A regional transport authority needs a wheeled outdoor security patrol robot for its depots and car parks. Guards can't walk every site each hour. The robot follows a route by day and night among parked vehicles and people. It watches all round at once, looks closely at whatever a guard picks out, warns by light and voice, and returns to charge unattended.

Passers-by will push it and twist its camera. If it stops without power, one person must be able to roll it away. The authority's own fitters service it with hand tools and buy spares by separate tender, so wear parts must have published sizes. Each delivery is accepted on witnessed tests.

The charging posts already stand. Their two sprung contacts sit 390 and 414 mm above the ground, reach 80 mm out from the post and give 54 V, 10 A.

The maker is a sheet-metal and machining shop. The run is too small for press dies for large panels, and its deburring tumbler takes nothing longer than 300 mm.

| Need | Target or limit |
|---|---|
| Volume | 200 a year |
| Length, width, height in any camera position | 1.1 × 0.75 × 1.45 m |
| Mass | 140 kg at most |
| Circle to turn round in | 1.5 m |
| Speed on the level | 1.5 m/s |
| Slope to climb and hold | 1 in 5 |
| Step, from standstill | 20 mm |
| Stop from full speed, down 1 in 12 | within 1.2 m |
| Push at the top, brakes on, level ground | 120 N without tipping |
| Patrol on one charge | 8 h at a mean 190 W, 48 V |
| Main camera | at least 1.05 m up, turns endlessly at 45°/s, aims 80° up and down |
| Emergency stop | ISO 13850, 0.6 m or more above the ground |
| Weather | IP55 |

## Design

**What the routes ask of the wheels**

I design for 120 kg, or 1,177 N. On 1 in 5 the weight pulls back with 231 N, and rolling drag adds about 35 N. A 20 mm step from standstill and a hard push at the top are the other governing cases.

**Turning inside 1.5 m**

Car steering on a 515 mm wheelbase at 35° turns about a point 735 mm from the robot's middle, so it needs over 2.1 m. Four fixed wheels steered by skidding turn on the spot but scrub. With 294 N a wheel and a friction of 0.8, each side needs about 87 N m just to turn. I choose two driven front wheels and two castors. The tail corner swings at 667 mm, a circle of 1.33 m.

**The wheel drive**

Climbing takes 266 N, or 28 N m a wheel on 3.00-10 tyres of 210 mm radius. A 400 W, 1.27 N m servo through 40:1 gives 43 N m at 85% efficiency and 75 rpm, which is 1.65 m/s. At 25:1 it would give only 27 N m. A 20 mm step has a lever of 89 mm; with 405 N on the wheel that is 36 N m.

Two in-line units would share 428 mm between the drive plates. The motors take 310 mm, leaving 59 mm for each two-stage gearbox. So the motors stand upright on right-angle gearboxes.

For shocks I take 1.2 kN up and 400 N sideways at the tyre, which is 168 N m at the drive plate. I keep this off the gearbox's own bearings with a turned housing and two 6205 bearings. The 42CrMo4 axle sees 108 N m at its keyed 22 mm hub seat, about 123 MPa.

**Keeping the tail on the ground**

Eight hours at 190 W is 1,520 Wh. Lead-acid at half discharge and 35 Wh/kg would weigh 87 kg. A 48 V, 40 Ah lithium iron phosphate pack holds 1,920 Wh in 18 kg.

It lies 295 mm behind the axle. I estimate the centre of mass at 161 mm behind the axle and 400 mm high, so a forward push at 1,254 mm tips the robot at 151 N. With the battery under the mast the centre would move 37 mm forward, and 117 N would do it.

The same geometry limits braking: the castors lift at 474 N. The motors' 0.9 N m spring brakes give 36 N m a wheel, 343 N together. That holds the slope and leaves the tail down.

**A steel frame under a folded skin**

The frame is welded from 30 × 30 × 2 S235 tube. Sideways, about 250 N at the top tips the robot; pushed backward, the drive wheels lose their grip sooner. So I size the mast for 250 N. That load puts under 60 MPa into the two cross tubes below it.

A glass-fibre hull would need moulds and much hand work. I use 1.52 mm DC01 sheet, laser cut, folded and welded into one shell. This asks for flat facets and straight bends. Large panels don't fit the tumbler, so their edges are brushed to a 0.3 mm chamfer. The lids and belly pan are 1.9 mm 5052.

**Letting air in and keeping water out**

The lids stand on an unbroken sponge strip on a flat shelf. A gutter runs under their seam, a 23 mm coaming surrounds the opening, and the shelf drains outside the body walls. Filter fans under cowls blow in at the tail; air leaves through filters behind the chin.

**Mast and camera head**

A mast on the lid would load thin sheet, so its foot passes through and bolts to a 9.53 mm plate on the frame. The 152 mm tube is sized by what it carries: four 110° cameras and four infrared lamps in a ring. The head above holds a zoom camera and a lamp, one each side. The rod antennas on the deck end at 728 mm. The rear ring cameras' sight line over the deck's edge passes them at about 740 mm, so they hide only deck; 580 mm rods would each hide about 5° of the view. Reception with the short rods is to be tested.

The ring, pan base and head body are sand cast in A356. A billet for the head body alone would weigh 11 kg. Drafted walls and one core each suit this volume. The two housings share one 6063 extrusion.

Pan and tilt use the same drive: a 0.42 N m stepper, a 2:1 belt and a 50:1 worm. Allowing half torque at speed and 40% efficiency leaves 8 N m; I rate it at 5. A 20 m/s gust on one housing asks for 0.7 N m. Spur gears would need a brake, while this worm's 4° lead holds by friction. A tolerance ring slips at 10 N m, so a twisting hand can't put more than that on the teeth. The pan bearings are two 6805, 25 mm apart; 250 N at the top loads the upper one with 2.0 kN, and a push on the raised hood with about 2.4 kN, against a static rating of about 2.6 kN. That is under a tenth in hand, so a push test must leave them undented, or they move further apart. A slip ring allows endless turning.

**Stopping for people**

A lidar watches ahead, and six twin sonars cover what lies below its plane and the tail. A rubber edge on the bumper is the last guard. The lidar is a navigation type, so its field output must be proved fit to guard people, or a safety-rated one fitted. A safety relay reads them all and has the drives brake at 0.2 g. With 0.15 s to react, the stop takes 0.25 + 1.65²/(2 × 1.96) = 0.94 m. Above 5° the relay holds the robot to 0.5 m/s. Red and blue lamps and a loudspeaker warn people; their reach is to be tested.

**Power and leads**

Everything except charging passes a two-pole isolator behind the left hatch. Most of the electronics sit on one hanging tray and can be tested before fitting. Mast leads run inside the tube; the rear lid's leads have service loops. Only the leads of the satellite dome and the bumper's edge run outside. One spring-return handle lifts both brakes through Bowden cables for as long as it is held.

**Building and servicing it**

The frame is welded and coated, then takes the wheel drives, castors and bumper. The equipped shell drops over it and is sealed. Belly pan, wheels, service panel and electronics tray follow, then the front lid, mast with head, and rear lid. The battery slides in last through the tail. The belly pan comes off with the robot standing. Removing the mast means taking off the rear lid and gutter first. Axles and pan spindle are pressed into their bearings, so hand pullers for them have to be worked out.

**Against the brief**

The model that follows doesn't yet have the new places for the brake handle and the castors, or the contact edge for the tail, that are asked for below; all three hold up its release. The tests named here still need pass marks for the witnessed acceptance.

- Size: met at 951 × 674 mm, 712 wide with one castor swung out, and 1,305 mm high with the camera hood at its highest. With both castors out it is 750 wide, which leaves no tolerance, so they must move inward.
- Mass: met on estimate; 120 kg planned, and it may reach 126.
- Turning circle: met, 1.33 m, or 1.34 m if a castor starts out pointing outward.
- Speed: met, 1.65 m/s, a little less on squashed tyres.
- Slope: met on torque; 28 of 43 N m to climb, 343 N to hold 231. Uphill the drive wheels carry 614 N, so climbing needs a grip of 0.43; to be tested in the wet.
- Step: met on torque, 36 of 43 N m, but its edge asks for a grip of 0.47. The tray's screws clear the battery by 7.8 mm, and I estimate that a 20 mm step at full speed uses 5.8. To be tested.
- Stop: 0.94 m calculated, or 0.96 m at 126 kg if braking is held to 36 N m a wheel; to be tested on wet ground.
- Push: 151 N on the estimated centre of mass, 145 N at the raised hood; to be tested.
- Patrol: met by a new pack, 8.1 h at 80% discharge; to be tested in the cold. After 1% of ageing it falls short, so it must be larger or be cleared for deeper discharge.
- Camera: met; 1,176 mm level and 1,080 mm at the window looking straight down, endless at 60°/s, ±90°.
- Emergency stop: 607 mm on unloaded tyres. Tyre squash may use up the 7 mm; to be tested loaded. If it does, the switch needs a taller collar.
- IP55: to be tested. Fans in a sealed body are the risk.
- Rolling away without power: missed for one person. One handle frees both brakes and lets them back on when it is let go; with a handle that locked, the robot could run away on 1 in 5 with 231 N behind it. But it sits 403 mm above the ground behind the left hatch, where one person can't hold it and push. It must sit where one person can do both, but behind a lock that keeps passers-by from it; that place, its cover and the cables' way there have to be worked out. The push it takes through the gears is to be tested.
- Charging: the reach is met, as the castors stand at most 54 mm behind the contacts, within the post's 80. The height is to be tested loaded: the contact strips are 12 mm high, so 6 mm of tyre squash uses up their margin, and the block would have to sit higher.
- Spares: tyres, bearings, shaft seals and belts have published sizes. The worm pairs wear too, so their drawings must be published. Drives and slip ring tie the buyer to matching units, so I publish their sizes, ratings, plugs and CAN messages, and the battery's, in the spares list for other makers to bid, and choose only units whose makers allow it.
- Volume: the processes suit 200 a year. The deck box and the lidar's bezel are printed in ASA and smoothed in acetone vapour, which closes their skin, as so few hardly justify a moulding tool. Not costed.

Two more weaknesses remain, and both stay open. Guarding people behind the robot is missed: the tail has no contact edge, so reversing is held to 0.2 m/s, but it could still pin someone the sonars miss. It needs a rubber edge read by the safety relay and clear of the charging post, and the robot must reverse slowly enough to stop before that edge is squashed flat: from 0.2 m/s it takes 40 mm, from 0.05 m/s 8 mm. The edge's depth and mounting have to be worked out, as it must stand out past the castors, which leave 26 mm of the post's 80. So has its input, as the relay's sockets are all taken. The worm's 0.09° of backlash will show at full zoom; if the picture jumps in wind, the worm must be sprung into mesh.

design.py (build123d, millimetres) builds the pieces and their assembly, and ends with product, the parts list, where each made piece names the folder of its shop programs. Its other words: bodies: what moves as one, the first standing still; joins: how the copies of a body hold; joints: a tree, each at 0 in the pose drawn; flexible: thin and springy; couples: gears, screws, belts and cables; rolls: how it runs on the floor; cables: drawn only; order: each copy with the way it comes from, and how far; show: about six seconds of the product at work; along: threaded on before the wire is fixed; yearly: how many are made in a year; spec: the ratings, loads, sizes and flows of such a product; drives: what moves each axis; tools: tool points with their payload; tolerances: datums, sizes and fits that matter, by piece. Part 1 of 6:

FILE: design.py
"""Outdoor security patrol robot: two driven wheels, two castors, a mast with a camera ring and a pan-tilt head.

x runs toward the tail, y to the robot's right, z up; the origin lies on the floor under the drive axle.
Body panels are drawn in these coordinates, most other pieces round their own origin.
"""

import math
from functools import cache

from build123d import *


SIDES = (-1, 1)  # left, right
PITCH = {3: 0.5, 4: 0.7, 5: 0.8, 6: 1.0, 8: 1.25, 10: 1.5, 16: 2.0}  # ISO metric coarse
CLEAR = {3: 3.4, 4: 4.5, 5: 5.5, 6: 6.6, 8: 9, 10: 11}  # ISO 273 medium
CLINCH = {3: (4.2, 6.3, 1.5), 4: (5.4, 7.9, 2.0)}  # self-clinching nuts: hole, body, height
RIVET_HOLE, RIVET_HEAD = 7, 1  # blind rivet nut M5
SKIN, PANEL, HOOD_T, TRAY_T = 1.52, 1.9, 1.21, 2.66  # sheet gauges
PLATE_3, PLATE_6, PLATE_8, PLATE_10 = 3.04, 6.35, 7.94, 9.53
SEAM = 0.05  # root gap of a welded edge
EDGE_BREAK, BREAK_LEAST, BREAK_HOLE = 0.3, 5, 7.5  # outer panels are brushed to this chamfer, on edges and holes from these sizes on; small pieces are tumbled
DOWEL, DOWEL_FIT = (4, 16), 0.02  # its hole is reamed this much under size in the wall, and over size in what it locates
FLAT_PLAY = (0.3, 0.1)  # of a hole with a flat: on its diameter, and at the flat
CORD, CORD_GROOVE, CORD_DEPTH = 1.5, 2, 1.15  # O-rings, squeezed by 23 %
FOAM_LEFT = 0.7  # sponge seals and pads are squeezed by 30 %
STRIP, MAST_SEAL_T, DOOR_SEAL_W, DOOR_SEAL_T, STANDOFF_D = (10, 6), 2, 9, 5, 7.1  # the strip seals the lids and the belly pan
OUTER_LEAD_D, GROMMET_GRIP = 4, 0.5  # the leads of dome and safety edge; the bore of their grommets is this much smaller, and seals on them

# Wheels
TYRE_R, TYRE_W, TYRE_RIBS, WHEEL_Y = 210, 90, (146, 184), 292
AXLE_Z = TYRE_R
BEAD_R, RIM_R, RIM_HALF = 127, 134, 39  # 10 inch bead seat
SPOKES, SPOKE_START, SPOKE_SWEEP = 8, 80, 13
RIM_DISC, STUD_CIRCLE, CAP_D = 14, 90, 64
CASTOR_X, CASTOR_Y, CASTOR_H, CASTOR_R, CASTOR_W, TRAIL = 460, 210, 250, 110, 65, 55  # 2.50-4 tyre
CASTOR_TOP, CASTOR_HOLES = (115, 100, 4), (84, 72)

# Frame
TUBE, TUBE_WALL, TUBE_R = 30, 2, 3
FRAME_Y, FRAME_LOW, FRAME_TOP = 222, 166, 492.5
RAIL_Y, INNER_Y = FRAME_Y - TUBE / 2, FRAME_Y - TUBE
POST_X, REAR_POST_X = (-75, 75, 265), 530
FRAME_FRONT, FRAME_REAR = POST_X[0] - TUBE / 2, REAR_POST_X + TUBE / 2
SILL_X0, SILL_X1, REAR_RAIL_X = POST_X[1] + TUBE / 2, POST_X[2] - TUBE / 2, POST_X[2] + TUBE / 2
HORN_X, HORN_Y = -192, 145
DRIVE_PLATE_HALF, DRIVE_PLATE_TOP = POST_X[1] - TUBE / 2, 300
FLOOR_X0, FLOOR_X1, FLOOR_Y, FLOOR_TOP = 368, 552, 258, CASTOR_H + PLATE_6
SHELL_SCREW_X, TRAY_MOUNT_X = (40, 325, 525), (180, 470)
ARM_BOLT_X, SLEEVE_D, SLEEVE_WALL, SLEEVE_WELD = (-170, -120), 12, 1.5, 15

# Underside
UNDERTRAY_X0, UNDERTRAY_X1, UNDERTRAY_Y, UNDERTRAY_Z = -215, REAR_RAIL_X - 1, FRAME_Y - 1, FRAME_LOW - PANEL
LINER_GAP, LINER_Z, ARM_SLOT = 4.5, 290, (37, 10)
RAMP_Z, RAMP_ANGLE = 191, 35
BELLY = [(-188, 112), (-100, 112), (-60, 172), (225, 172)]  # half of the opening, through which the gear motors go in and the nose is reached
PAN_LAP, PAN_POST, PAN_BOLTS = 24, 6, [(-205, 45), (-195, 129), (-110, 129), (-65, 189), (35, 189), (135, 189), (235, 189), (242, 63)]
PAN_Z = FRAME_LOW - PAN_POST - PANEL
BEAD, BEAD_LAP = 10, 5  # of the sealant between frame and shell

# Shell
SHELF_Z = FRAME_TOP + RIVET_HEAD + SKIN
NOSE_X, NOSE_Y, NOSE_LOW, NOSE_HIGH, CHIN, SHOULDER_X = -255, 240, 202, 366, 35, -107
SLOPE = math.atan2(SHELF_Z - NOSE_HIGH, SHOULDER_X - NOSE_X)
BODY_Y = 302  # 5 outside the lids, so that their seal lies on the flat, clear of the bend
NOTCH_X, NOTCH_Y, FENDER_X = -217, 251, -186
LIP_Z, LIP_KNEE_X, LIP_FOOT_X, LIP_END_X, LIP_TOP_X = 462, -97, -139, 505, 555
SEAM_X, WAIST_Y, WAIST_X, BOX_Y, TAIL_X = 138, 228, 276, 264, 558
BOX_X = WAIST_X + BOX_Y - WAIST_Y
WAIST_LOW, BOX_LOW, STEP_X = 182, 230, 363
ARCH_X0, ARCH_X1, ARCH_Z = -178, 60, 268
OPENING = [(-34, 100), (12, INNER_Y), (510, INNER_Y)]
COAMING, COAMING_H = [(-44, 102), (22, 235), (535, 235)], 23  # keeps rain on the shelf out of the opening
GUTTER_X0, GUTTER_X1, GUTTER_Y, GUTTER_LIP = 134, 157, 262, (7, 9)  # under the seam of the lids
GUTTER_POST, GUTTER_SCREW = 25, (146, 245)
DRAIN, DRAIN_Y, WEEP_D, WEEPS = (24, 6), 257, 8, [(32, 250), (300, 275), (590, 200)]  # the shelf drains outside the body's walls, on any slope
LAMP_Y, LAMP_Z, LAMP_D, LAMP_THREAD = 172, 266, 58, 48
SONAR_Y, SONAR_Z, SONAR_PLATE, SONAR_SCREWS, SONAR_DROP = 109, 267, 58, 48, 10
SIDE_SONAR_X, SIDE_SONAR_Z, SIDE_SONAR_SCREWS = 385, 326, (26, 50)
SONAR_EYE, SONAR_EYES = 18, 23
HATCH_X0, HATCH_X1, HATCH_Z0, HATCH_Z1, HATCH_GAP, HINGE_D, HINGE_L = 355, 522, 366, 440, 1, 5, 60
HATCH_Z = (HATCH_Z0 + HATCH_Z1) / 2
LOCK_X, LOCK_Z, LOCK_D, LOCK_FLATS = 490, 412, 16, 13.5
METER_X, METER_Z, METER, METER_LAP, METER_PROUD = 460, 415, (68, 42), 2.5, 2
METER_DEPTH, METER_SEAL_T = 18, 1.5  # the gasket under the meter's bezel gives until the barbs catch behind the coated flank, and keeps them tight
METER_GAP = FOAM_LEFT * METER_SEAL_T
FAN_Y, FAN_Z, FAN, FAN_HOLES, DOCK_Z, DOCK_SCREWS, RECEIVER_Z, REAR_SONAR_Y = 130, 440, 80, 71.5, 402, 130, 448, 243
COWL_HALF, COWL_DEPTH, COWL_Z = 29, 28, (-58, 26, 36)
BAFFLE_X, BAFFLE_HALF, BAFFLE_TOP, VENT_Y, VENT_Z, VENT, FILTER = -224, 208, 224, 162, 203, (70, 22), (82, 34, 5)
DOOR, DOOR_Z, DOOR_LAP, DOOR_SCREWS, DOOR_POST = (332, 100), 305, 22, (120, 126), (STANDOFF_D, 5)  # the battery's way out
WELL_X0, WELL_X1, WELL_TOP, WELL_Y = 333, 535, 460, FRAME_Y + 5  # a shut box behind the hatch
RELEASE_X, ISOLATOR_X, INLET_X, SERVICE_Z, PANEL_HOLE, PANEL_DEPTH = 378, 428, 478, 403, 22.3, 42
ISOLATOR_BLOCK, ISOLATOR_PLATE, ISOLATOR_SCREWS, ISOLATOR_SHAFT, KNOB_COLLAR, TERMINAL_DEPTH, TERMINAL_WELL = (54, 64, 62), (48, 6), 36, 8, (14, 2), 38, 6  # a 63 A load-break switch behind the panel
SERVICE_WINDOW, SERVICE_PLATE, SERVICE_SCREWS = (132, 52), (170, 72), (158, 44)
SPEAKER_X, SPEAKER_HOLES = -142, 62

# Lids
DECK_Z, DECK_FLAT, EAVE_Z, LID_LOW, LID_GAP = 568, 185, 551, SHELF_Z + FOAM_LEFT * STRIP[1], 1
LID_FRONT, LID_FRONT_Y, LID_FOOT, LID_CORNER, LID_CORNER_FOOT = -32, 139, -64, 48, 31
LID_Y, LID_REAR, LID_CUT = 297, 617, 50
SEAL_OUT, SHELF_OUT = 1.5, 2  # how far the seal and the shelf's tail reach past the lids' rims
LID_POST, LID_PLAY, LID_SLOT = 8, 0.8, 6.5  # the rims drop past standoffs with this much room a side, for coat, bends and welds
LID_SCREWS = [(SEAM_X - 14, 514), (SEAM_X + 14, 514), (410, 514), (410, 538)]
ANTENNA_X, ANTENNA_Y, ANTENNA_TOP, ANTENNA_D = 328, 152, 728, 20  # below the ring cameras' sight line over the deck's edge
N_TYPE, N_PITCH, N_FLAT, N_STUB = 15.875, 1.058, 7, 22  # long N bulkhead to IEC 61169-16, 5/8-24 UNEF; 10.75 stay free for the plug
STOP_X, STOP_Y, STOP_RISE = 190, 150, 39  # on the deck behind the mast, 607 above the ground (ISO 13850)
DOME_X, DOME_Z, DOME_D, STALK_D, STALK_H, DOME_LEAD_X = 255, 690, 147, 20, 96, 287
DOME_THREAD, DOME_PITCH = 15.875, 2.309  # 5/8-11 UNC
DECK_BOX_X, DECK_BOX, DECK_BOX_WALL, DECK_BOX_SCREWS = 379, (78, 114, 30), 2.4, 84
BEACON_X, BEACON_Y, BEACON, BEACON_SCREWS = 516, 96, (96, 172), 120

# Lidar
PEDESTAL_X, PEDESTAL_Y, PEDESTAL_Z = -238, 55, 503
SEAT_PLAY = 0.6  # a side, between the seat and the pedestal, for their coats and bends; the pedestal's walls are free behind their fold and spring in under the screws
PEDESTAL_END = -116
PEDESTAL_SCREWS, PEDESTAL_LIP, LIP_SCREW_X, LIP_SCREW_Y = [(-146, 484), (-177, 452)], 20, -226, 42
PEDESTAL_SEAL = (10, 102, 2)  # a sponge strip under the pedestal's front wall stops water that runs up the slope; the seat drains past its ends
LIDAR_X, LIDAR_D, LIDAR_H, LIDAR_SCREWS, LIDAR_SHOULDER = -163, 84, 55, 44, 92
CAP_X0, CAP_X1, CAP_Y, CAP_Z, CAP_LOW, CAP_FLARE, CAP_FOOT = -223, -92, 62, 549, 520, 6, 22
BEZEL, BEZEL_SCREWS = 96, 80

# Bumper
RAIL_X, RAIL_DEPTH, RAIL_Z0, RAIL_Z1, RAIL_HALF, RAIL_CUT = -284, 18, 110, 162, 266, 10
EDGE_Z, EDGE_H, EDGE_DEPTH, EDGE_HALF, EDGE_SCREW_Y, EDGE_LEAD = 148, 27, 42, 261, (-220, 0, 220), (-201, 148)

# Wheel drive, along the axle from the robot's middle
B6205 = (25, 52, 15)
BOLT_SQUARE, PILOT_D, HOUSING_END, HOUSING_FLANGE = 62, 62, 283, 10
GEAR_FACE, GEAR_SIZE, MOTOR_Y, MOTOR_Z, MOTOR_SIZE, MOTOR_L, GEAR_RATIO = FRAME_Y - PLATE_8, 80, 84, 70, 60, 155, 40
MOTOR_BOLTS = 70  # 60 mm servo flange: circle 70, pilot 50, shaft 14
YOKE_Z, YOKE_ARM, YOKE_SWING, YOKE_W, RELEASE_PULL, STEM_DEPTH = 108, 57, 10, 12, 10, 28  # hand release of the brake
SPACER_L, JOURNAL_D = 20, 25.01  # k6
HUB_Y = FRAME_Y + 2 * B6205[2] + SPACER_L
HUB_FACE, HUB_END, HUB_D, HUB_FLANGE, HUB_PILOT, HUB_BORE, SEAL_LAND = 300, 306, 112, 12, 50, 22, 40
STUB_D, STUB_Y, AXLE_END, AXLE_COLLAR = 20, 172, 330, 10
AXLE_KEY, AXLE_KEY_DEPTH = (6, 6, 25), 3.5  # DIN 6885 A
AXLE_KEY_Y, MOTOR_KEY = (190, 288), (5, 5, 16)

# Battery and electronics
BATTERY, BATTERY_X, BATTERY_PLUGS = (450, 320, 88), 295, (20, 60, 28)  # well aft, against tipping when it brakes
BATTERY_Z, PLUGS_Y, PLUGS_Z, GUIDE_H = FLOOR_TOP + SKIN, -120, 62, 22
CLAMP_HALF, CLAMP_SCREW_X, CLAMP_SCREW_Y, BATTERY_PAD = 45, 540, 28, (9, 80, 5)
HOOK_Z = BATTERY_Z + BATTERY[2] + FOAM_LEFT * BATTERY_PAD[2]
TRAY_X0, TRAY_X1, TRAY_LEFT, TRAY_RIGHT, TRAY_Z, TRAY_EAR, BUFFER_H = 149, 500, -154, 186, 356, 220, 10
TRAY_FLOOR = TRAY_Z + TRAY_T
UNITS = {  # middle, size and number of sockets of each boxed unit on the tray
    "Computer": ([(260, 125)], (196, 106, 84), 4),
    "Servo drive": ([(228, -72), (228, -20)], (132, 36, 82), 6),
    "Converter": ([(218, -125)], (112, 42, 104), 3),
    "Network switch": ([(434, 150)], (104, 30, 76), 6),
    "Router": ([(434, 108)], (104, 30, 76), 4),
    "Video recorder": ([(434, 62)], (104, 38, 90), 5),
    "Contactor": ([(338, -24)], (52, 44, 62), 4),
    "Precharge module": ([(402, -98)], (40, 56, 30), 2),
    "Safety relay": ([(338, -72)], (66, 45, 100), 16),
    "Slope sensor": ([(182, 46)], (40, 40, 30), 1),
    "Sonar monitor": ([(247, 46)], (62, 44, 60), 6),
    "Fuse block": ([(326, -124)], (76, 42, 38), 4),
    "Branch fuse block": ([(326, 46)], (68, 44, 44), 8),
    "Charge diode": ([(466, -128), (466, -88)], (44, 36, 24), 2),
}
SOCKET_H, MOTOR_PLUGS, EAR, EAR_HOLE = 8, (100, 135), (10.5, 12, 3), 5.5
BOARD_X, BOARD_Y, BOARD, BOARD_R, BOARD_HOLES, STANDOFF_H = 438, -22, (100, 90, 1.6), 3, (90, 80), 10
BOARD_PLUGS = {
    "supply": (-40, -22), "stop": (-40, -6), "drives": (-40, 8), "computer": (-40, 24), "sonars": (-22, 38), "receiver": (0, 38), "inertial": (22, 38),
    "battery": (41, 16), "headlamps": (-24, -38), "red beacon": (-8, -38), "blue beacon": (8, -38), "fans": (24, -38),
}
TRAY_PORT_D, FEED_Z, CHARGE_Z, SOCKET_ROWS, RESISTOR, RESISTOR_X, RESISTOR_SCREWS = 22, 468, 410, 22, (60, 215, 30), 170, 200

# Mast
MAST_X, MAST_D, MAST_WALL, COLLAR_D, COLLAR_H, COLLAR_FLOOR, MAST_SOCKET = 50, 152, 3, 158, 60, 14, 20
MAST_BOLTS, MAST_WAY, STAND, STAND_PLATE = 110, 60, 60, 152
MAST_BOLT_ANGLES = (55, 90, 125)  # to each side: the screws go in from below, between the cross tubes, so that the mast lifts off with ring and head on it
MAST_FOOT, MAST_PILOT, MAST_HOLE = 134, 68, 138  # the collar's foot passes through the lid and stands on the mast plate
TUBE_PLAY = 1.5  # on the diameter, for extruded tube to EN 755-8; the welding jig centres it
STAND_Z = DECK_Z - PANEL - PLATE_10
TUBE_Z0, TUBE_Z1, RING_Z, RING_TOP = DECK_Z + COLLAR_H - MAST_SOCKET, 838, 868, 997
RING_D, RING_BORE, RING_FLOOR, FLARE_Z, FLANGE_Z, FLANGE, FLANGE_R, HEAD_BOLTS = 165, 148, 8, 945, 982, 171, 14, 140
RING_PILOT, RING_WAY, RING_BOLTS, HEAD_THREAD = 124, 112, 137, 14
HEAD_WASHER, SPRING_WASHER = (8.4, 16, 1.6), (8.1, 12.7, 2)  # under the flange's screws: ISO 7089, and DIN 7980 pressed flat
PORT_Z, PORT_D, PORT_SEAT, PORT_THREAD, MIC_Z, MIC = 909, 36, 80, 24, 883, (6, 5)
FACET_W, FACET_TOP = 42, 943  # each port sits on a flat that is arched above, and runs out below on the mast's top
PORT_FLAT, PORT_WALL, PORT_THREAD_L, PORT_NUT, PORT_SPOT = 10.5, 5.5, 18, (28, 12), 34  # a flat sets each unit upright; a long nut inside holds it, and stands 8 clear of the wall for a socket

# Pan axis
BASE_Z, BASE_D, BASE_BORE, BAND_Z, BAND_D, NECK_Z = RING_TOP + 10, 154, 142, 1055, 160, 1077
PAN_WALL, PAN_WALL_T, PAN_BOSS_Z, SPINDLE_Z, TURRET_Z = 1052, 10, 1094, 1103, 1109
B6805, B698, SHAFT_D, SHAFT_BORE, PAN_SPACER = (25, 37, 7), (8, 19, 6), 25, 15, 18
PAN_SPACER_D, PAN_SPACER_RELIEF = 36.2, 1.5  # the base's bore centres the spacer until the spindle is in; its ends touch the inner rings only
SLEEVE_BORE, INNER_RING_R = SHAFT_D / 2 + 0.05, 14.4
SPINDLE_FLANGE, SPINDLE_BOLTS, SPINDLE_LAND, NECK_BOLTS, NECK_PILOT = 56, 44, 28, 128, 112

# Worm drive, the same for pan and tilt; the mesh is packed with polyglycol grease, for life in the sealed head; z stands on the wall that carries it
MODULE, TEETH, WORM_D, BACKLASH, WORM_PHASE = 1, 50, 14, 0.04, 180
LEAD_ANGLE = math.asin(MODULE / WORM_D)
WHEEL_PD, LEAD = MODULE * TEETH / math.cos(LEAD_ANGLE), math.pi * MODULE / math.cos(LEAD_ANGLE)
WORM_Y, WORM_Z, WORM_HALF, WORM_NECK, WORM_END = (WHEEL_PD + WORM_D) / 2, 15, 11, 11, 46
BEARING_SINK, IDLE_CLIP, WHEEL_Z0, WHEEL_Z1, HOME_D, HOME_Z = 2, 6, 10, 20, 35, 5.5
WHEEL_D, WHEEL_BORE = 53, SHAFT_D + 0.02
CLUTCH_D, CLUTCH_W, CLUTCH_GRIP = 23, 6, 0.04  # the shaft centres the wheel; a tolerance ring in a groove drives it, and slips before a hand on the head can break teeth
CLUTCH_GROOVE = (WORM_Z - CLUTCH_W / 2 - 0.1, WORM_Z + CLUTCH_W / 2 + 0.1)
CLUTCH_STRIP, CLUTCH_WAVES, CLUTCH_PITCH = 0.3, 17, 20  # degrees from wave to wave
WORM_SHIM, WAVE = (13, 18.9, 0.3), (31.5, 36.6, 0.4, 1.7)  # the shim is picked to leave the worm no end play; the wave washer's bore, outside, strip and fitted height
CLIP_T, CLIP_GROOVE, CLIP_WIDTH = 1.2, 23.9, 1.3  # DIN 471 25 x 1.2
BRACKET_HALF, BRACKET_GAP, BRACKET_Y0, BRACKET_BACK, BRACKET_Y1, BRACKET_H = 26, 18, 20.5, 42, 52, 30
BRACKET_SCREWS, PLATE_SCREWS = [(-12, 47), (12, 47)], [(47, 7), (47, 23), (24.5, 26)]
BRACKET_PIVOT, BRACKET_PLAY, DOWEL_OUT = (-21, 47), 4.8, 6  # the bracket swings on a dowel into mesh, 0.25 either way, and its screws then lock it
BELT_PITCH, BELT_W, BELT_CENTRES, PULLEY_TEETH, PULLEY_X = 2, 6, 39.5, (40, 20), 30  # GT2, 140 long
STEPPER, STEPPER_L, STEPPER_HOLES, STEPPER_PILOT, STEPPER_Y = 42, 55, 31, 22, 36.5  # NEMA 17, 40 long, with its driver behind it
STEPPER_Z = WORM_Z + math.sqrt(BELT_CENTRES**2 - (STEPPER_Y - WORM_Y) ** 2)
SENSOR_Y, SLIP_ARM_Y, SLIP_ARM_X, SLIP_Z, SLIP_EARS = -32, -47, 11, 36, 34

# Tilt axis and housings
TILT_Z, BARREL_R, BARREL_HALF, BARREL_EDGE, BARREL_SEAM, CAST_WALL, NECK_D = 1176, 78, 78, 6, 0.8, 6, 152
CHEEK_D, CHEEK_PILOT, CHEEK_RIM, CHEEK_T, CHEEK_BOLTS = 154, 133, 10, 15, 143
CHEEK_Y, BODY_END, ROOM_HALF = BARREL_HALF - CHEEK_T, BARREL_HALF - CHEEK_RIM, 55
HEAD_ROWS = [  # below the tilt axis: half the depth of the head's body in its middle and at its ends
    (0, 78, 77), (-10, 77.8, 76.3), (-20, 77.5, 74.5), (-30, 77.1, 71), (-40, 76.7, 66), (-50, 76.4, 59), (-60, 76.2, 49), (-70, 76, 38), (-80, NECK_D / 2, math.sqrt(NECK_D**2 / 4 - BODY_END**2)),
]
POD_Y, POD_R, POD_HALF, POD_WALL, POD_BLEND, POD_X0, POD_X1 = 127, 53, 44, 3, 10, -87, 100
POD_PORTS = [(u * 22, v * 37) for u in SIDES for v in SIDES]
BEZEL_T, GASKET_T, WINDOW_RIM, APERTURE, UNIT_SCREWS, REAR_CAP_T = 9, 1, 5, 54, 68, 10
GLASS, GLASS_FLANGE, GLASS_CORD, FRAME_SCREWS = (52, 3), (60, 2), (56, 2), (60, 44)  # the black frame lies flush with the glass and holds its flange on an O-ring
GLASS_WELL, BREATHER_D, BREATHER_DROP = (60.6, 3.55), 12, 18
END_GAP, TIE_L, TIE_HOLE, TIE_GRIP, NUT_WELL, MODULE_FLANGE = 0.8 * GASKET_T, 200, 4, 4.5, (9, 5), 6  # four rods draw bezel and cap onto their gaskets
POD_HUB_D, POD_HUB_T, POD_HUB_BOLTS, TILT_SHAFT_HALF, STOP_R, STOP_ANGLE = 50, 12, 38, 99, 32, 75
HOOD_R, HOOD_RISE, HOOD_CREASE, HOOD_INNER, HOOD_LOW = 48, 12.3, 23, 145, -33
HOOD_PEAK, HOOD_KNEE, HOOD_HEEL, HOOD_END = -114, -81, -59, 109
HOOD_SIDE_X, HOOD_TOP_X, HOOD_SPACER = (-22, 59), (-40, 45), 6
WIPER_DROP, WIPER_PARK, WIPER_SWEEP, WIPER_L, BLADE_BITE = 40, 52, 92, 66, 0.3  # the sweep covers the lens and clears the neck when the head looks down
WIPER_LEAF = (6, 0.5)


# ---- Modelling helpers ----

BASE, TOP = (Align.CENTER, Align.CENTER, Align.MIN), (Align.CENTER, Align.CENTER, Align.MAX)
UP, DOWN, AHEAD, ASTERN = (0, 0, 1), (0, 0, -1), (-1, 0, 0), (1, 0, 0)


def spot(point, normal=UP, x_dir=None):
    """A place on a face; its z points out of the face."""
    return Plane(point, x_dir or ((0, 1, 0) if abs(Vector(normal).X) > 0.99 else Vector(1, 0, 0) - Vector(normal) * Vector(normal).X), normal).location


def polar(r, angle):
    return r * math.cos(math.radians(angle)), r * math.sin(math.radians(angle))


def circle_of(d, count, z, start=0, normal=UP):
    return [spot((*polar(d / 2, start + 360 * k / count), z), normal) for k in range(count)]


def corners(w, h=None):
    return [(u * w / 2, v * (h or w) / 2) for u in SIDES for v in SIDES]


def lifted(places, by):
    return [place * Pos(0, 0, by) for place in places]


def far_side(places, thickness):
    """The same places, seen from the other face of a wall."""
    return [place * Pos(0, 0, -thickness) * Rot(180, 0, 0) for place in places]


def within(frames, places):
    return [frame * place for frame in frames for place in places]


def outline(points, plane=Plane.XY):
    """A face through (u, v) points; a third number chamfers that corner or, if negative, rounds it."""
    spots, runs = [Vector(p[0], p[1]) for p in points], []
    for k, point in enumerate(points):
        here, size = spots[k], point[2] if len(point) > 2 else 0
        back, on = (spots[k - 1] - here).normalized(), (spots[(k + 1) % len(spots)] - here).normalized()
        half = math.radians(back.get_angle(on)) / 2
        leg = size if size >= 0 else -size / math.tan(half)
        crown = here + (back + on).normalized() * (size - size / math.sin(half)) if size < 0 else None
        runs.append((here + back * leg, crown, here + on * leg))
    edges = []
    for (start, crown, end), following in zip(runs, runs[1:] + runs[:1]):
        if (end - start).length > 1e-6:
            edges.append(Edge.make_three_point_arc(start, crown, end) if crown else Edge.make_line(start, end))
        if (following[0] - end).length > 1e-6:
            edges.append(Edge.make_line(end, following[0]))
    face = Face(Wire(edges))
    return plane * (face if face.normal_at().Z > 0 else -face)


def turned(profile):
    """Adds the body of revolution of an (r, z) profile about Z."""
    revolve(outline(profile, Plane.XZ), Axis.Z)


def cord_groove(r, bore, z, way):
    """Profile corners of an O-ring's groove round z, in a spigot of radius r that enters this bore; way: the direction of the profile in z."""
    floor, half = bore / 2 - CORD_DEPTH, way * CORD_GROOVE / 2
    return [(r, z - half), (floor, z - half), (floor, z + half), (r, z + half)]


def shaft_groove(d, low, high):
    """Profile corners of a groove in the pan spindle or the tilt shaft."""
    return [(SHAFT_D / 2, low), (d / 2, low), (d / 2, high), (SHAFT_D / 2, high)]


def lead_in(places, d, size):
    with Locations(*places):
        Cone(d / 2, d / 2 + size, size, align=TOP, mode=Mode.SUBTRACT)


def holes(places, d, depth):
    with Locations(*places):
        Cylinder(d / 2, depth, align=TOP, mode=Mode.SUBTRACT)


def tapped(places, d, depth):
    """Blind threads, drilled four pitches deeper."""
    holes(places, d, depth)
    holes(places, d - PITCH[d], depth + 4 * PITCH[d])


def sunk(places, d, depth):
    """Clearance holes, countersunk for ISO 10642 heads."""
    holes(places, CLEAR[d], depth)
    with Locations(*places):
        Cone(d / 2, 1.12 * d, 0.62 * d, align=TOP, mode=Mode.SUBTRACT)


def keyseat(place, key, depth):
    """The seat of a round-ended key that lies along the place's x."""
    with BuildSketch(Plane(place)) as seat:
        SlotOverall(key[2], key[0])
    extrude(seat.sketch, amount=-depth, mode=Mode.SUBTRACT)


def window(place, w, h, r, depth):
    with BuildSketch(Plane(place)) as cut:
        RectangleRounded(w, h, r)
    extrude(cut.sketch, amount=-depth, mode=Mode.SUBTRACT)


def slots(places, length, width, depth, angle=0):
    with BuildSketch(*[Plane(place) for place in places]) as cut:
        SlotOverall(length, width, rotation=angle)
    extrude(cut.sketch, amount=-depth, mode=Mode.SUBTRACT)


def flatted(d, flat, corner=0):
    """A round with a flat on its -x side, this far from the middle."""
    with BuildSketch() as shape:
        Circle(d / 2)
        with Locations((-flat, 0)):
            Rectangle(d, 2 * d, align=(Align.MAX, Align.CENTER), mode=Mode.SUBTRACT)
        if corner:
            fillet(shape.vertices().group_by(Axis.X)[0], corner)
    return shape.sketch.faces()[0]


def flatted_holes(places, d, flat, depth, corner=0):
    """Holes that keep a threaded body with a flat from turning."""
    for place in places:
        extrude(place * flatted(d + FLAT_PLAY[0], flat + FLAT_PLAY[1], corner), amount=depth, dir=-Plane(place).z_dir, mode=Mode.SUBTRACT)


def flatten(flat, length):
    """Cuts that flat on what lies below z = 0."""
    with Locations((-flat, 0, 0)):
        Box(flat, 4 * flat, length, align=(Align.MAX, Align.CENTER, Align.MAX), mode=Mode.SUBTRACT)


def folded(facets, thickness, inward):
    """A sheet folded at a radius of one thickness. facets: (corners of the outer face, number of the facet that it is bent from).
    The metal lies toward inward of the first facet. Other edges that meet are left open for a corner weld."""
    rings = [[Vector(*p) for p in points] for points, _ in facets]

    def normal(ring):
        return sum((a.cross(b) for a, b in zip(ring, ring[1:] + ring[:1])), Vector()).normalized()

    def shared(i, j):
        edges = lambda ring: list(zip(ring, ring[1:] + ring[:1]))
        return [(a, b, (a - c).length < 1e-6) for a, b in edges(rings[i]) for c, d in edges(rings[j]) if min((a - c).length + (b - d).length, (a - d).length + (b - c).length) < 1e-6]

    for k, (_, parent) in enumerate(facets):
        if shared(k, parent)[0][2] if k else normal(rings[0]).dot(Vector(inward)) > 0:
            rings[k].reverse()
    normals, faces, bends = [normal(ring) for ring in rings], [], []
    for i, ring in enumerate(rings):
        face = Face(Wire.make_polygon(ring))
        for j in range(len(rings)):
            for a, b, _ in shared(i, j) if i != j else []:
                along = (b - a).normalized()
                into, angle = normals[i].cross(along), math.radians(normals[i].get_angle(normals[j]))
                convex = normals[j].dot(into) < 0
                bent = j == facets[i][1] or i == facets[j][1]
                radius = thickness * (2 if convex else 1)
                back = radius * math.tan(angle / 2) if bent else thickness * math.tan(angle / 2) + 0.2
                past = 2.5 * thickness if bent else thickness
                start, end, depth = a - along * past, b + along * past, back
                face -= Face(Wire.make_polygon([start - into * 0.01, end - into * 0.01, end + into * depth, start + into * depth]))
                if bent:
                    for tip, way in ((a, -1), (b, 1)):
                        if face.is_inside(tip + along * way * (past + 0.1) + into * (back + thickness)) and face.is_inside(tip + along * way * (past + 0.1) + into * 0.05):
                            relief = [tip, tip + along * way * past]
                            face -= Face(Wire.make_polygon(relief + [p + into * (back + thickness) for p in relief[::-1]]))
                    bends.append((i, j, a + into * back, along, angle, radius if convex else -radius, (b - a).length))
        faces.append(max(face.faces(), key=lambda f: f.area))

    def span(i, start, along, length):
        """How far the facet's edge runs along the line where its bend begins."""
        on = [(Vector(v) - start).dot(along) for v in faces[i].vertices() if (Vector(v) - start).cross(along).length < 1e-4]
        on = [s for s in on if -3 * thickness < s < length + 3 * thickness]
        return max(min(on), 0), min(max(on), length)

    solids = [Solid.extrude(face, -n * thickness) for face, n in zip(faces, normals)]
    for i, j, start, along, angle, radius, length in bends:
        if i == facets[j][1]:
            other = next(bend for bend in bends if bend[:2] == (j, i))
            mine, theirs = span(i, start, along, length), span(j, *other[2:4], length)
            a, b = start + along * max(mine[0], length - theirs[1]), start + along * min(mine[1], length - theirs[0])
            strip = Face(Wire.make_polygon([a, b, b - normals[i] * thickness, a - normals[i] * thickness]))
            solids.append(Solid.revolve(strip, math.degrees(angle), Axis(start - normals[i] * radius, normals[i].cross(normals[j]))))
    return solids[0].fuse(*solids[1:], tol=1e-4).clean()


def break_edges(panel, size):
    """Chamfers a panel's outline and openings on both sides; screw holes and corner reliefs are drawn square"""
    if not size:
        return
    faces, cuts = {}, []
    for face in panel.faces():
        for edge in face.outer_wire().edges():
            faces.setdefault(edge, []).append(face)

    def section(edge, along):
        at = edge.position_at(along, PositionMode.LENGTH)
        a, b = [face.normal_at(at) * size for face in faces[edge]]
        return Wire.make_polygon([at + a - b * 2, at + b - a * 2, at + a + b])

    for edge, (skin, *others) in faces.items():
        if edge.length > BREAK_LEAST and any(skin.normal_at(edge @ 0.5).get_angle(face.normal_at(edge @ 0.5)) > 80 for face in others) and not edge.is_closed:
            if edge.geom_type == GeomType.LINE:
                cuts.append(Solid.extrude(Pos(edge.tangent_at() * -size / 2) * Face(section(edge, 0)), edge.tangent_at() * (edge.length + size)))
            else:
                cuts.append(Solid.make_loft([section(edge, size + (edge.length - 2 * size) * k / 12) for k in range(13)]))
    openings = [edge for face in panel.faces().filter_by(GeomType.PLANE) for wire in face.inner_wires() if wire.length > math.pi * BREAK_HOLE for edge in wire.edges()]
    if openings:
        chamfer(openings, size)
    add(cuts, mode=Mode.SUBTRACT)


def both(points):
    """A symmetric outline from the corners of its right half."""
    return [*points, *[(x, -y, z) for x, y, z in points[::-1]]]


def side_of(side, points):
    return [(x, side * y, z) for x, y, z in points]


def bent_strip(path, half, thickness, inward):
    """A sheet of even width, folded along an (x, z) path."""
    return folded([(both([(xa, half, za), (xb, half, zb)]), k - 1 if k else None) for k, ((xa, za), (xb, zb)) in enumerate(zip(path, path[1:]))], thickness, inward)


def symmetric(half):
    """The same for corners in plan, which may be rounded."""
    return [*half, *[(x, -y, *corner) for x, y, *corner in half[::-1]]]


def slope_z(x):
    return NOSE_HIGH + (x - NOSE_X) * math.tan(SLOPE)


def on_slope(x):
    return spot((x, 0, slope_z(x)), (-math.sin(SLOPE), 0, math.cos(SLOPE)))


CHEEK_TAPER = math.degrees(math.atan2(NOSE_Y - WAIST_Y, SEAM_X - NOSE_X))


def cheek_inside(x):
    return NOSE_Y - SKIN - (x - NOSE_X) * math.tan(math.radians(CHEEK_TAPER))


def chin_inside(x):
    return NOSE_LOW + SKIN * math.sqrt(2) - (x - NOSE_X)


# ---- Frame: square tube and plate, MIG welded in a jig ----

LOW_Z, TOP_RAIL_Z, REAR_RAIL_Z = FRAME_LOW + TUBE / 2, FRAME_TOP - TUBE / 2, FLOOR_TOP + TUBE / 2
TOP_RAIL_NUTS = [spot((x - FRAME_FRONT, 0, TUBE / 2)) for x in sorted(SHELL_SCREW_X + TRAY_MOUNT_X)]
HORN_BOLTS = [spot((x - HORN_X, TUBE / 2, 0), (0, 1, 0)) for x in ARM_BOLT_X]
CASTOR_BOLTS = [spot((CASTOR_X + u, s * CASTOR_Y + v, FLOOR_TOP)) for s in SIDES for u, v in corners(*CASTOR_HOLES)]
CLAMP_SCREWS = [spot((CLAMP_SCREW_X, s * CLAMP_SCREW_Y, FLOOR_TOP)) for s in SIDES]
MAST_PLATE_HOLES = [spot((*polar(MAST_BOLTS / 2, s * angle), PLATE_10)) for s in SIDES for angle in MAST_BOLT_ANGLES]
ARM_Y = HORN_Y + TUBE / 2 + PLATE_6 / 2
LINER = [(UNDERTRAY_X0, cheek_inside(UNDERTRAY_X0) - LINER_GAP), (FRAME_FRONT - SEAM, FRAME_Y - TUBE_R)]
PAN_POSTS = [spot((x, s * y, FRAME_LOW), DOWN) for s in SIDES for x, y in PAN_BOLTS]
EDGE_GROMMET = spot((*EDGE_LEAD, UNDERTRAY_Z), DOWN)
RAMP = Pos(REAR_RAIL_X + SEAM + polar(PANEL, RAMP_ANGLE)[1], 0, RAMP_Z) * Rot(0, -RAMP_ANGLE, 0)


def frame_tube(length):
    with BuildSketch(Plane.YZ) as section:
        RectangleRounded(TUBE, TUBE, TUBE_R)
        RectangleRounded(TUBE - 2 * TUBE_WALL, TUBE - 2 * TUBE_WALL, TUBE_R - TUBE_WALL, mode=Mode.SUBTRACT)
    extrude(section.sketch, amount=length)


def make_top_rail():
    with BuildPart() as rail:
        frame_tube(FRAME_REAR - FRAME_FRONT)
        holes(TOP_RAIL_NUTS, RIVET_HOLE, TUBE_WALL)
    return rail.part


def make_post():
    with BuildPart() as post:
        frame_tube(FRAME_TOP - TUBE - FRAME_LOW)
    return post.part


def make_rear_post():
    with BuildPart() as post:
        frame_tube(FRAME_TOP - 2 * TUBE - FLOOR_TOP)
    return post.part


def make_sill():
    with BuildPart() as sill:
        frame_tube(SILL_X1 - SILL_X0)
    return sill.part


def make_rear_rail():
    with BuildPart() as rail:
        frame_tube(FRAME_REAR - REAR_RAIL_X)
    return rail.part


def make_cross_tube():
    with BuildPart() as tube:
        frame_tube(2 * INNER_Y)
    return tube.part


def make_horn():
    with BuildPart() as horn:
        frame_tube(FRAME_FRONT - HORN_X)
        holes(HORN_BOLTS, SLEEVE_D + 0.1, TUBE)
        with Locations(*HORN_BOLTS, *far_side(HORN_BOLTS, TUBE)):
            Cone(SLEEVE_D / 2, SLEEVE_WELD / 2, (SLEEVE_WELD - SLEEVE_D) / 2, align=TOP, mode=Mode.SUBTRACT)  # weld chamfers, dressed flush
    return horn.part


def make_crush_sleeve():
    with BuildPart() as sleeve:
        with BuildSketch():
            Circle(SLEEVE_D / 2)
            Circle(SLEEVE_D / 2 - SLEEVE_WALL, mode=Mode.SUBTRACT)
        extrude(amount=TUBE)
    return sleeve.part


def make_mast_post():
    with BuildPart() as post:
        frame_tube(STAND_Z - FRAME_TOP)
    return post.part


def make_drive_plate():
    with BuildPart() as plate:
        with BuildSketch():
            with Locations((0, FRAME_LOW - AXLE_Z)):
                Rectangle(2 * DRIVE_PLATE_HALF, DRIVE_PLATE_TOP - FRAME_LOW, align=(Align.CENTER, Align.MIN))
            Circle(PILOT_D / 2 + 0.25, mode=Mode.SUBTRACT)
            with Locations(*corners(BOLT_SQUARE)):
                Circle(CLEAR[8] / 2, mode=Mode.SUBTRACT)
        extrude(amount=PLATE_8)
    return plate.part


def make_castor_plate(edge=EDGE_BREAK):
    with BuildPart() as plate:
        with BuildSketch(Plane.XY.offset(CASTOR_H)):
            with Locations(((FLOOR_X0 + FLOOR_X1) / 2, 0)):
                RectangleRounded(FLOOR_X1 - FLOOR_X0, 2 * FLOOR_Y, 4)
        extrude(amount=PLATE_6)
        holes(CASTOR_BOLTS, CLEAR[10], PLATE_6)
        holes(CLAMP_SCREWS, 6, PLATE_6)
        window(Pos(FLOOR_X0 + 80, 0, FLOOR_TOP), 110, 270, 20, PLATE_6)  # the battery tray, welded all round, closes it
        break_edges(plate.part, edge)
    return plate.part


def make_mast_plate():
    with BuildPart() as plate:
        with BuildSketch():
            RectangleRounded(STAND_PLATE, STAND_PLATE + 12, 6)
            Circle(MAST_PILOT / 2 + 0.2, mode=Mode.SUBTRACT)
        extrude(amount=PLATE_10)
        holes(MAST_PLATE_HOLES, CLEAR[8], PLATE_10)
    return plate.part


def belly_opening():
    return outline(symmetric([(x, y, -12) for x, y in BELLY]))


def make_undertray(edge=EDGE_BREAK):
    """Welded tight under the frame; its two liners close the wheel arches ahead of the front posts."""
    liner = [(*corner, UNDERTRAY_Z) for corner in LINER]
    floor = both([*liner, (FRAME_FRONT + 6, LINER[1][1] - 1, UNDERTRAY_Z), *[(x, UNDERTRAY_Y, UNDERTRAY_Z) for x in (FRAME_FRONT + 9, UNDERTRAY_X1)]])
    with BuildPart() as tray:
        add(folded([(floor, None), *[(side_of(s, [*liner, *[(*corner, LINER_Z) for corner in LINER[::-1]]]), 0) for s in SIDES]], PANEL, UP))
        extrude(Pos(0, 0, UNDERTRAY_Z) * belly_opening(), amount=PANEL, mode=Mode.SUBTRACT)
        holes(lifted(PAN_POSTS, PANEL), STANDOFF_D, PANEL)
        holes([EDGE_GROMMET], 10, PANEL)
        for s in SIDES:
            window(Pos(UNDERTRAY_X0, s * ARM_Y, FRAME_LOW), 2 * ARM_SLOT[0], ARM_SLOT[1], 3, PANEL)
        break_edges(tray.part, edge)
    return tray.part


def make_ramp(edge=EDGE_BREAK):
    """Welded tight from the last cross tube up to the castor plate; it widens with the flanks' joggle."""
    cos = math.cos(math.radians(RAMP_ANGLE))
    with BuildPart() as ramp:
        extrude(outline(symmetric([(0, FRAME_Y), ((FLOOR_Y - FRAME_Y) / cos, FLOOR_Y), ((FLOOR_X0 - SEAM - RAMP.position.X) / cos, FLOOR_Y)])), amount=PANEL)
        break_edges(ramp.part, edge)
    return ramp.part


BATTERY_FRONT, BATTERY_REAR = BATTERY_X - BATTERY[0] / 2, BATTERY_X + BATTERY[0] / 2
BATTERY_PADS = [spot((x, 0, HOOK_Z), DOWN) for x in (BATTERY_FRONT + BATTERY_PAD[0] / 2, BATTERY_REAR - 12)]


def make_battery_tray():
    """The battery slides in through the tail, between the guides and under the hook of the front wall."""
    front, top, y = BATTERY_FRONT - 2 * SKIN, HOOK_Z + SKIN, BATTERY[1] / 2 + 2 * SKIN
    wall = [(front, CLAMP_HALF, FLOOR_TOP), (front, CLAMP_HALF, top), (BATTERY_FRONT + BATTERY_PAD[0], CLAMP_HALF, top)]
    edge = [(front + 10, y, FLOOR_TOP), (BATTERY_REAR, y, FLOOR_TOP)]
    guide = [*edge, *[(x, y, FLOOR_TOP + GUIDE_H) for x, _, _ in edge[::-1]]]
    facets = [(both([wall[0], (front + 10, CLAMP_HALF, FLOOR_TOP), *edge]), None), (both(wall[:2]), 0), (both(wall[1:]), 1), *[(side_of(s, guide), 0) for s in SIDES]]
    with BuildPart() as tray:
        add(folded(facets, SKIN, UP))
    return tray.part


def make_battery_clamp():
    rear, top, foot = BATTERY_REAR + PLATE_3, HOOK_Z + PLATE_3, FLOOR_TOP + PLATE_3
    with BuildPart() as clamp:
        add(bent_strip([(BATTERY_REAR - 18, top), (rear, top), (rear, foot), (CLAMP_SCREW_X + 12, foot)], CLAMP_HALF, PLATE_3, DOWN))
        slots(lifted(CLAMP_SCREWS, PLATE_3), CLEAR[6] + 4, CLEAR[6], PLATE_3)  # it is pushed up to the battery
    return clamp.part


# ---- Shell: folded steel, TIG welded into one piece and ground flush ----

SHELL_SCREWS = [spot((x, s * RAIL_Y, SHELF_Z)) for s in SIDES for x in SHELL_SCREW_X]
TRAY_MOUNTS = [spot((x, s * RAIL_Y, SHELF_Z)) for s in SIDES for x in TRAY_MOUNT_X]
LAMPS = [spot((NOSE_X, s * LAMP_Y, LAMP_Z), AHEAD) for s in SIDES]
NOSE_SONARS = [spot((NOSE_X, s * SONAR_Y, SONAR_Z), AHEAD, (0, -1, 0)) for s in SIDES]
NOSE_SONAR_HOLES = [Pos(u, v) for u, v in corners(SONAR_SCREWS)]
NOSE_SONAR_EYES = [Pos(s * SONAR_EYES / 2, -SONAR_DROP) for s in SIDES]
SIDE_SONARS = [spot((SIDE_SONAR_X, s * BOX_Y, SIDE_SONAR_Z), (0, s, 0)) for s in SIDES]
REAR_SONARS = [spot((TAIL_X, s * REAR_SONAR_Y, SIDE_SONAR_Z), ASTERN) for s in SIDES]
SIDE_SONAR_HOLES = [Pos(u, v) for u, v in corners(*SIDE_SONAR_SCREWS)]
SIDE_SONAR_EYES = [Pos(0, s * SONAR_EYES / 2) for s in SIDES]
CAP_SCREWS = [spot((CAP_X1 + CAP_FOOT - 9, s * (CAP_Y - 14), SHELF_Z)) for s in SIDES]
FANS = [spot((TAIL_X, s * FAN_Y, FAN_Z), ASTERN) for s in SIDES]
FAN_SCREWS = within(FANS, [Pos(u, v) for u, v in corners(FAN_HOLES)])
RECEIVER, DOCK, DOOR_AT = [spot((TAIL_X, 0, z), ASTERN) for z in (RECEIVER_Z, DOCK_Z, DOOR_Z)]
DOOR_HOLES, DOOR_GAP = [Pos((k - 1.5) * DOOR_SCREWS[0], s * DOOR_SCREWS[1] / 2) for k in range(4) for s in SIDES], DOOR_POST[1] - SKIN
RELEASE, ISOLATOR, INLET = [spot((x, DOOR_GAP - WELL_Y, SERVICE_Z), (0, -1, 0)) for x in (RELEASE_X, ISOLATOR_X, INLET_X)]
SERVICE_AT, SERVICE_HOLES = spot((ISOLATOR_X, -WELL_Y, SERVICE_Z), (0, 1, 0)), [Pos(u, v) for u, v in corners(*SERVICE_SCREWS)]
DOOR_POSTS = within([DOOR_AT], DOOR_HOLES) + within([SERVICE_AT], SERVICE_HOLES)
DOCK_HOLES = [DOCK * Pos(s * DOCK_SCREWS / 2, 0) for s in SIDES]
LOCK = spot((LOCK_X, -BOX_Y, LOCK_Z), (0, -1, 0))
METER_AT = spot((METER_X, BOX_Y, METER_Z), (0, 1, 0))
HINGE = Pos(HATCH_X0, -BOX_Y + 0.5, HATCH_Z)
ISOLATOR_HOLES = [Pos(u, v) for u, v in corners(ISOLATOR_SCREWS)]
VENTS = [spot((BAFFLE_X, s * VENT_Y, VENT_Z), ASTERN) for s in SIDES]
GUTTER_POSTS = [spot((GUTTER_SCREW[0], s * GUTTER_SCREW[1], SHELF_Z - SKIN)) for s in SIDES]
PAN_SCREWS = lifted(PAN_POSTS, PAN_POST + PANEL)
SPEAKER_SCREWS = [spot((SPEAKER_X + u, v, PAN_Z), DOWN) for u, v in corners(SPEAKER_HOLES)]
RESISTOR_HOLES = [spot((0, s * RESISTOR_SCREWS / 2, 0), DOWN) for s in SIDES]
RESISTOR_BOLTS = within([Pos(RESISTOR_X, 0, PAN_Z)], RESISTOR_HOLES)

def make_nose(edge=EDGE_BREAK):
    chin, low, high = (NOSE_X + CHIN, NOSE_Y, NOSE_LOW - CHIN), (NOSE_X, NOSE_Y, NOSE_LOW), (NOSE_X, NOSE_Y, NOSE_HIGH)
    tip, shoulder, lip_end = (FENDER_X, BODY_Y, slope_z(FENDER_X)), (SHOULDER_X, BODY_Y, SHELF_Z), (LIP_TOP_X, BODY_Y, SHELF_Z)
    knee = (LIP_KNEE_X, BODY_Y, LIP_Z)
    tail = [(LID_REAR - LID_CUT + SHELF_OUT / 2, LID_Y + SHELF_OUT, SHELF_Z), (LID_REAR + SHELF_OUT, LID_Y - LID_CUT + SHELF_OUT / 2, SHELF_Z)]
    facets = [
        (both([shoulder, lip_end, *tail]), None),
        (both([high, (NOTCH_X, NOTCH_Y, slope_z(NOTCH_X)), tip, shoulder]), 0),
        (both([low, high]), 1),
        (both([chin, low]), 2),
    ]
    for s in SIDES:
        facets += [(side_of(s, [shoulder, lip_end, (LIP_END_X, BODY_Y, LIP_Z), knee]), 0), (side_of(s, [tip, shoulder, knee, (LIP_FOOT_X, BODY_Y, tip[2])]), 1)]
    chin_way = Vector(-1, 0, -1).normalized()
    with BuildPart() as nose:
        add(folded(facets, SKIN, DOWN))
        extrude(outline([(x, s * y, -12) for s in SIDES for x, y in OPENING[::s]], Plane.XY.offset(SHELF_Z)), amount=-SKIN, mode=Mode.SUBTRACT)
        holes(SHELL_SCREWS + TRAY_MOUNTS, CLEAR[6], SKIN)
        holes(CAP_SCREWS, CLINCH[4][0], SKIN)
        holes(lifted(GUTTER_POSTS, SKIN), STANDOFF_D, SKIN)
        slots([Pos(GUTTER_SCREW[0], s * DRAIN_Y, SHELF_Z) for s in SIDES], *DRAIN, SKIN)  # under the gutter's ends, which stop the tyres' spray
        holes([Pos(x, s * y, SHELF_Z) for s in SIDES for x, y in WEEPS], WEEP_D, SKIN)
        holes(LAMPS, LAMP_THREAD + 0.5, SKIN)
        holes(within(NOSE_SONARS, NOSE_SONAR_HOLES), CLEAR[3], SKIN)
        holes(within(NOSE_SONARS, NOSE_SONAR_EYES), SONAR_EYE + 1, SKIN)
        slots([spot((NOSE_X + CHIN / 2, 34 * k, NOSE_LOW - CHIN / 2), chin_way, (0, 1, 0)) for k in range(-3, 4)], 38, 10, SKIN, 45)
        window(on_slope(LIDAR_X), 90, 76, 8, SKIN)
        break_edges(nose.part, edge)
    return nose.part


def make_cheek(edge=EDGE_BREAK):
    inset = SKIN + SEAM
    front, top, foot = NOSE_X + inset, SHELF_Z - inset, NOSE_LOW - CHIN + inset * math.sqrt(2)
    high = slope_z(front) - inset / math.cos(SLOPE)
    shoulder, rear = front + (top - high) / math.tan(SLOPE), NOSE_X + math.hypot(SEAM_X - NOSE_X, NOSE_Y - WAIST_Y) - SEAM
    points = [(NOSE_X + CHIN, foot), (front, foot + CHIN - inset, -3), (front, high, -3), (shoulder, top, -3), (rear, top), (rear, WAIST_LOW)]
    points += [(ARCH_X1, WAIST_LOW, -3), (ARCH_X1, ARCH_Z, -20), (ARCH_X0, ARCH_Z, -20)]
    with BuildPart() as cheek:
        extrude(outline([(x - NOSE_X, *rest) for x, *rest in points], Plane.XZ), amount=SKIN / 2, both=True)
        break_edges(cheek.part, edge)
    return cheek.part


def flank(side):
    top = SHELF_Z - SKIN - SEAM
    waist, box = [(WAIST_X, WAIST_Y, WAIST_LOW), (WAIST_X, WAIST_Y, top)], [(BOX_X, BOX_Y, WAIST_LOW + 4), (BOX_X, BOX_Y, top)]
    facets = [
        ([*box, (TAIL_X, BOX_Y, top), (TAIL_X, BOX_Y, BOX_LOW), (STEP_X, BOX_Y, BOX_LOW)], None),
        ([*box, *waist[::-1]], 0),
        ([*waist, (SEAM_X, WAIST_Y, top), (SEAM_X, WAIST_Y, WAIST_LOW)], 1),
    ]
    add(folded([(side_of(side, points), parent) for points, parent in facets], SKIN, (0, -side, 0)))
    holes(within([SIDE_SONARS[side > 0]], SIDE_SONAR_HOLES), CLEAR[3], SKIN)
    holes(within([SIDE_SONARS[side > 0]], SIDE_SONAR_EYES), SONAR_EYE + 1, SKIN)


def make_left_flank(edge=EDGE_BREAK):
    front = HATCH_X0 - HINGE_D / 2 - HATCH_GAP
    with BuildPart() as panel:
        flank(-1)
        window(spot(((front + HATCH_X1) / 2, -BOX_Y, HATCH_Z), (0, -1, 0)), HATCH_X1 - front, HATCH_Z1 - HATCH_Z0, 3, SKIN)
        break_edges(panel.part, edge)
    return panel.part


def make_right_flank(edge=EDGE_BREAK):
    with BuildPart() as panel:
        flank(1)
        window(METER_AT, METER[0] + 0.4, METER[1] + 0.4, 1, SKIN)
        break_edges(panel.part, edge)
    return panel.part


def make_tail(edge=EDGE_BREAK):
    half, top = BOX_Y - SKIN - SEAM, SHELF_Z - SKIN - SEAM
    with BuildPart() as tail:
        extrude(outline([(-half, BOX_LOW), (half, BOX_LOW), (half, top), (-half, top)], Plane.YZ.offset(TAIL_X)), amount=-SKIN)
        slots(within(FANS, [Pos(0, 9 * k) for k in range(-3, 4)]), 2 * COWL_HALF - 6, 5, SKIN)
        holes(FAN_SCREWS, CLEAR[4], SKIN)
        window(DOOR_AT, *DOOR, 3, SKIN)
        holes(within([DOOR_AT], DOOR_HOLES), DOOR_POST[0], SKIN)
        holes(within(REAR_SONARS, SIDE_SONAR_HOLES), CLEAR[3], SKIN)
        holes(within(REAR_SONARS, SIDE_SONAR_EYES), SONAR_EYE + 1, SKIN)
        holes([RECEIVER], PANEL_HOLE, SKIN)
        holes(DOCK_HOLES, CLEAR[5], SKIN)
        holes([DOCK], 16, SKIN)
        break_edges(tail.part, edge)
    return tail.part


def make_battery_door(edge=EDGE_BREAK):  # it seats on standoffs, which set the squeeze of its seal
    with BuildPart() as door:
        with BuildSketch():
            RectangleRounded(*[size + 2 * DOOR_LAP for size in DOOR], 8)
        extrude(amount=SKIN)
        holes(lifted(DOOR_HOLES, SKIN), CLEAR[4], SKIN)
        break_edges(door.part, edge)
    return door.part


def sponge_frame(opening):
    with BuildPart() as gasket:
        with BuildSketch():
            RectangleRounded(*[size + 2 * DOOR_SEAL_W for size in opening], 8)
            RectangleRounded(*opening, 3, mode=Mode.SUBTRACT)
        extrude(amount=DOOR_SEAL_T)
    return gasket.part


def make_door_seal():
    return sponge_frame(DOOR)


def make_panel_seal():
    return sponge_frame(SERVICE_WINDOW)


def make_fan_cowl():  # open only below; z points out of the tail
    low, brow, top = COWL_Z
    face, root = [(low, COWL_HALF, COWL_DEPTH), (brow, COWL_HALF, COWL_DEPTH)], (top, COWL_HALF, 0.6)
    side = [*face, root, (top - 6, COWL_HALF, SEAM), (low, COWL_HALF, SEAM)]
    with BuildPart() as cowl:
        add(folded([(both(face), None), (both([face[1], root]), 0), *[(side_of(s, side), 0) for s in SIDES]], SKIN, DOWN))
    return cowl.part


def make_chin_baffle():  # a box welded all round behind the chin's slots: spray runs back out of them, and the air passes two filters at its ends
    front, foot = NOSE_X + SKIN + SEAM, chin_inside(BAFFLE_X - SKIN) + SEAM
    wall, brow = [(BAFFLE_X, BAFFLE_HALF, z) for z in (foot, BAFFLE_TOP)], (front, BAFFLE_HALF, BAFFLE_TOP)
    end = [*wall, brow, (front, BAFFLE_HALF, chin_inside(front) + 1), (BAFFLE_X - 2 * SKIN, BAFFLE_HALF, chin_inside(BAFFLE_X - 2 * SKIN) + SEAM), (BAFFLE_X - SKIN, BAFFLE_HALF, foot)]
    with BuildPart() as baffle:
        add(folded([(both(wall), None), (both([wall[1], brow]), 0), *[(side_of(s, end), 0) for s in SIDES]], SKIN, AHEAD))
        for vent in VENTS:
            window(vent, *VENT, 4, SKIN)
    return baffle.part
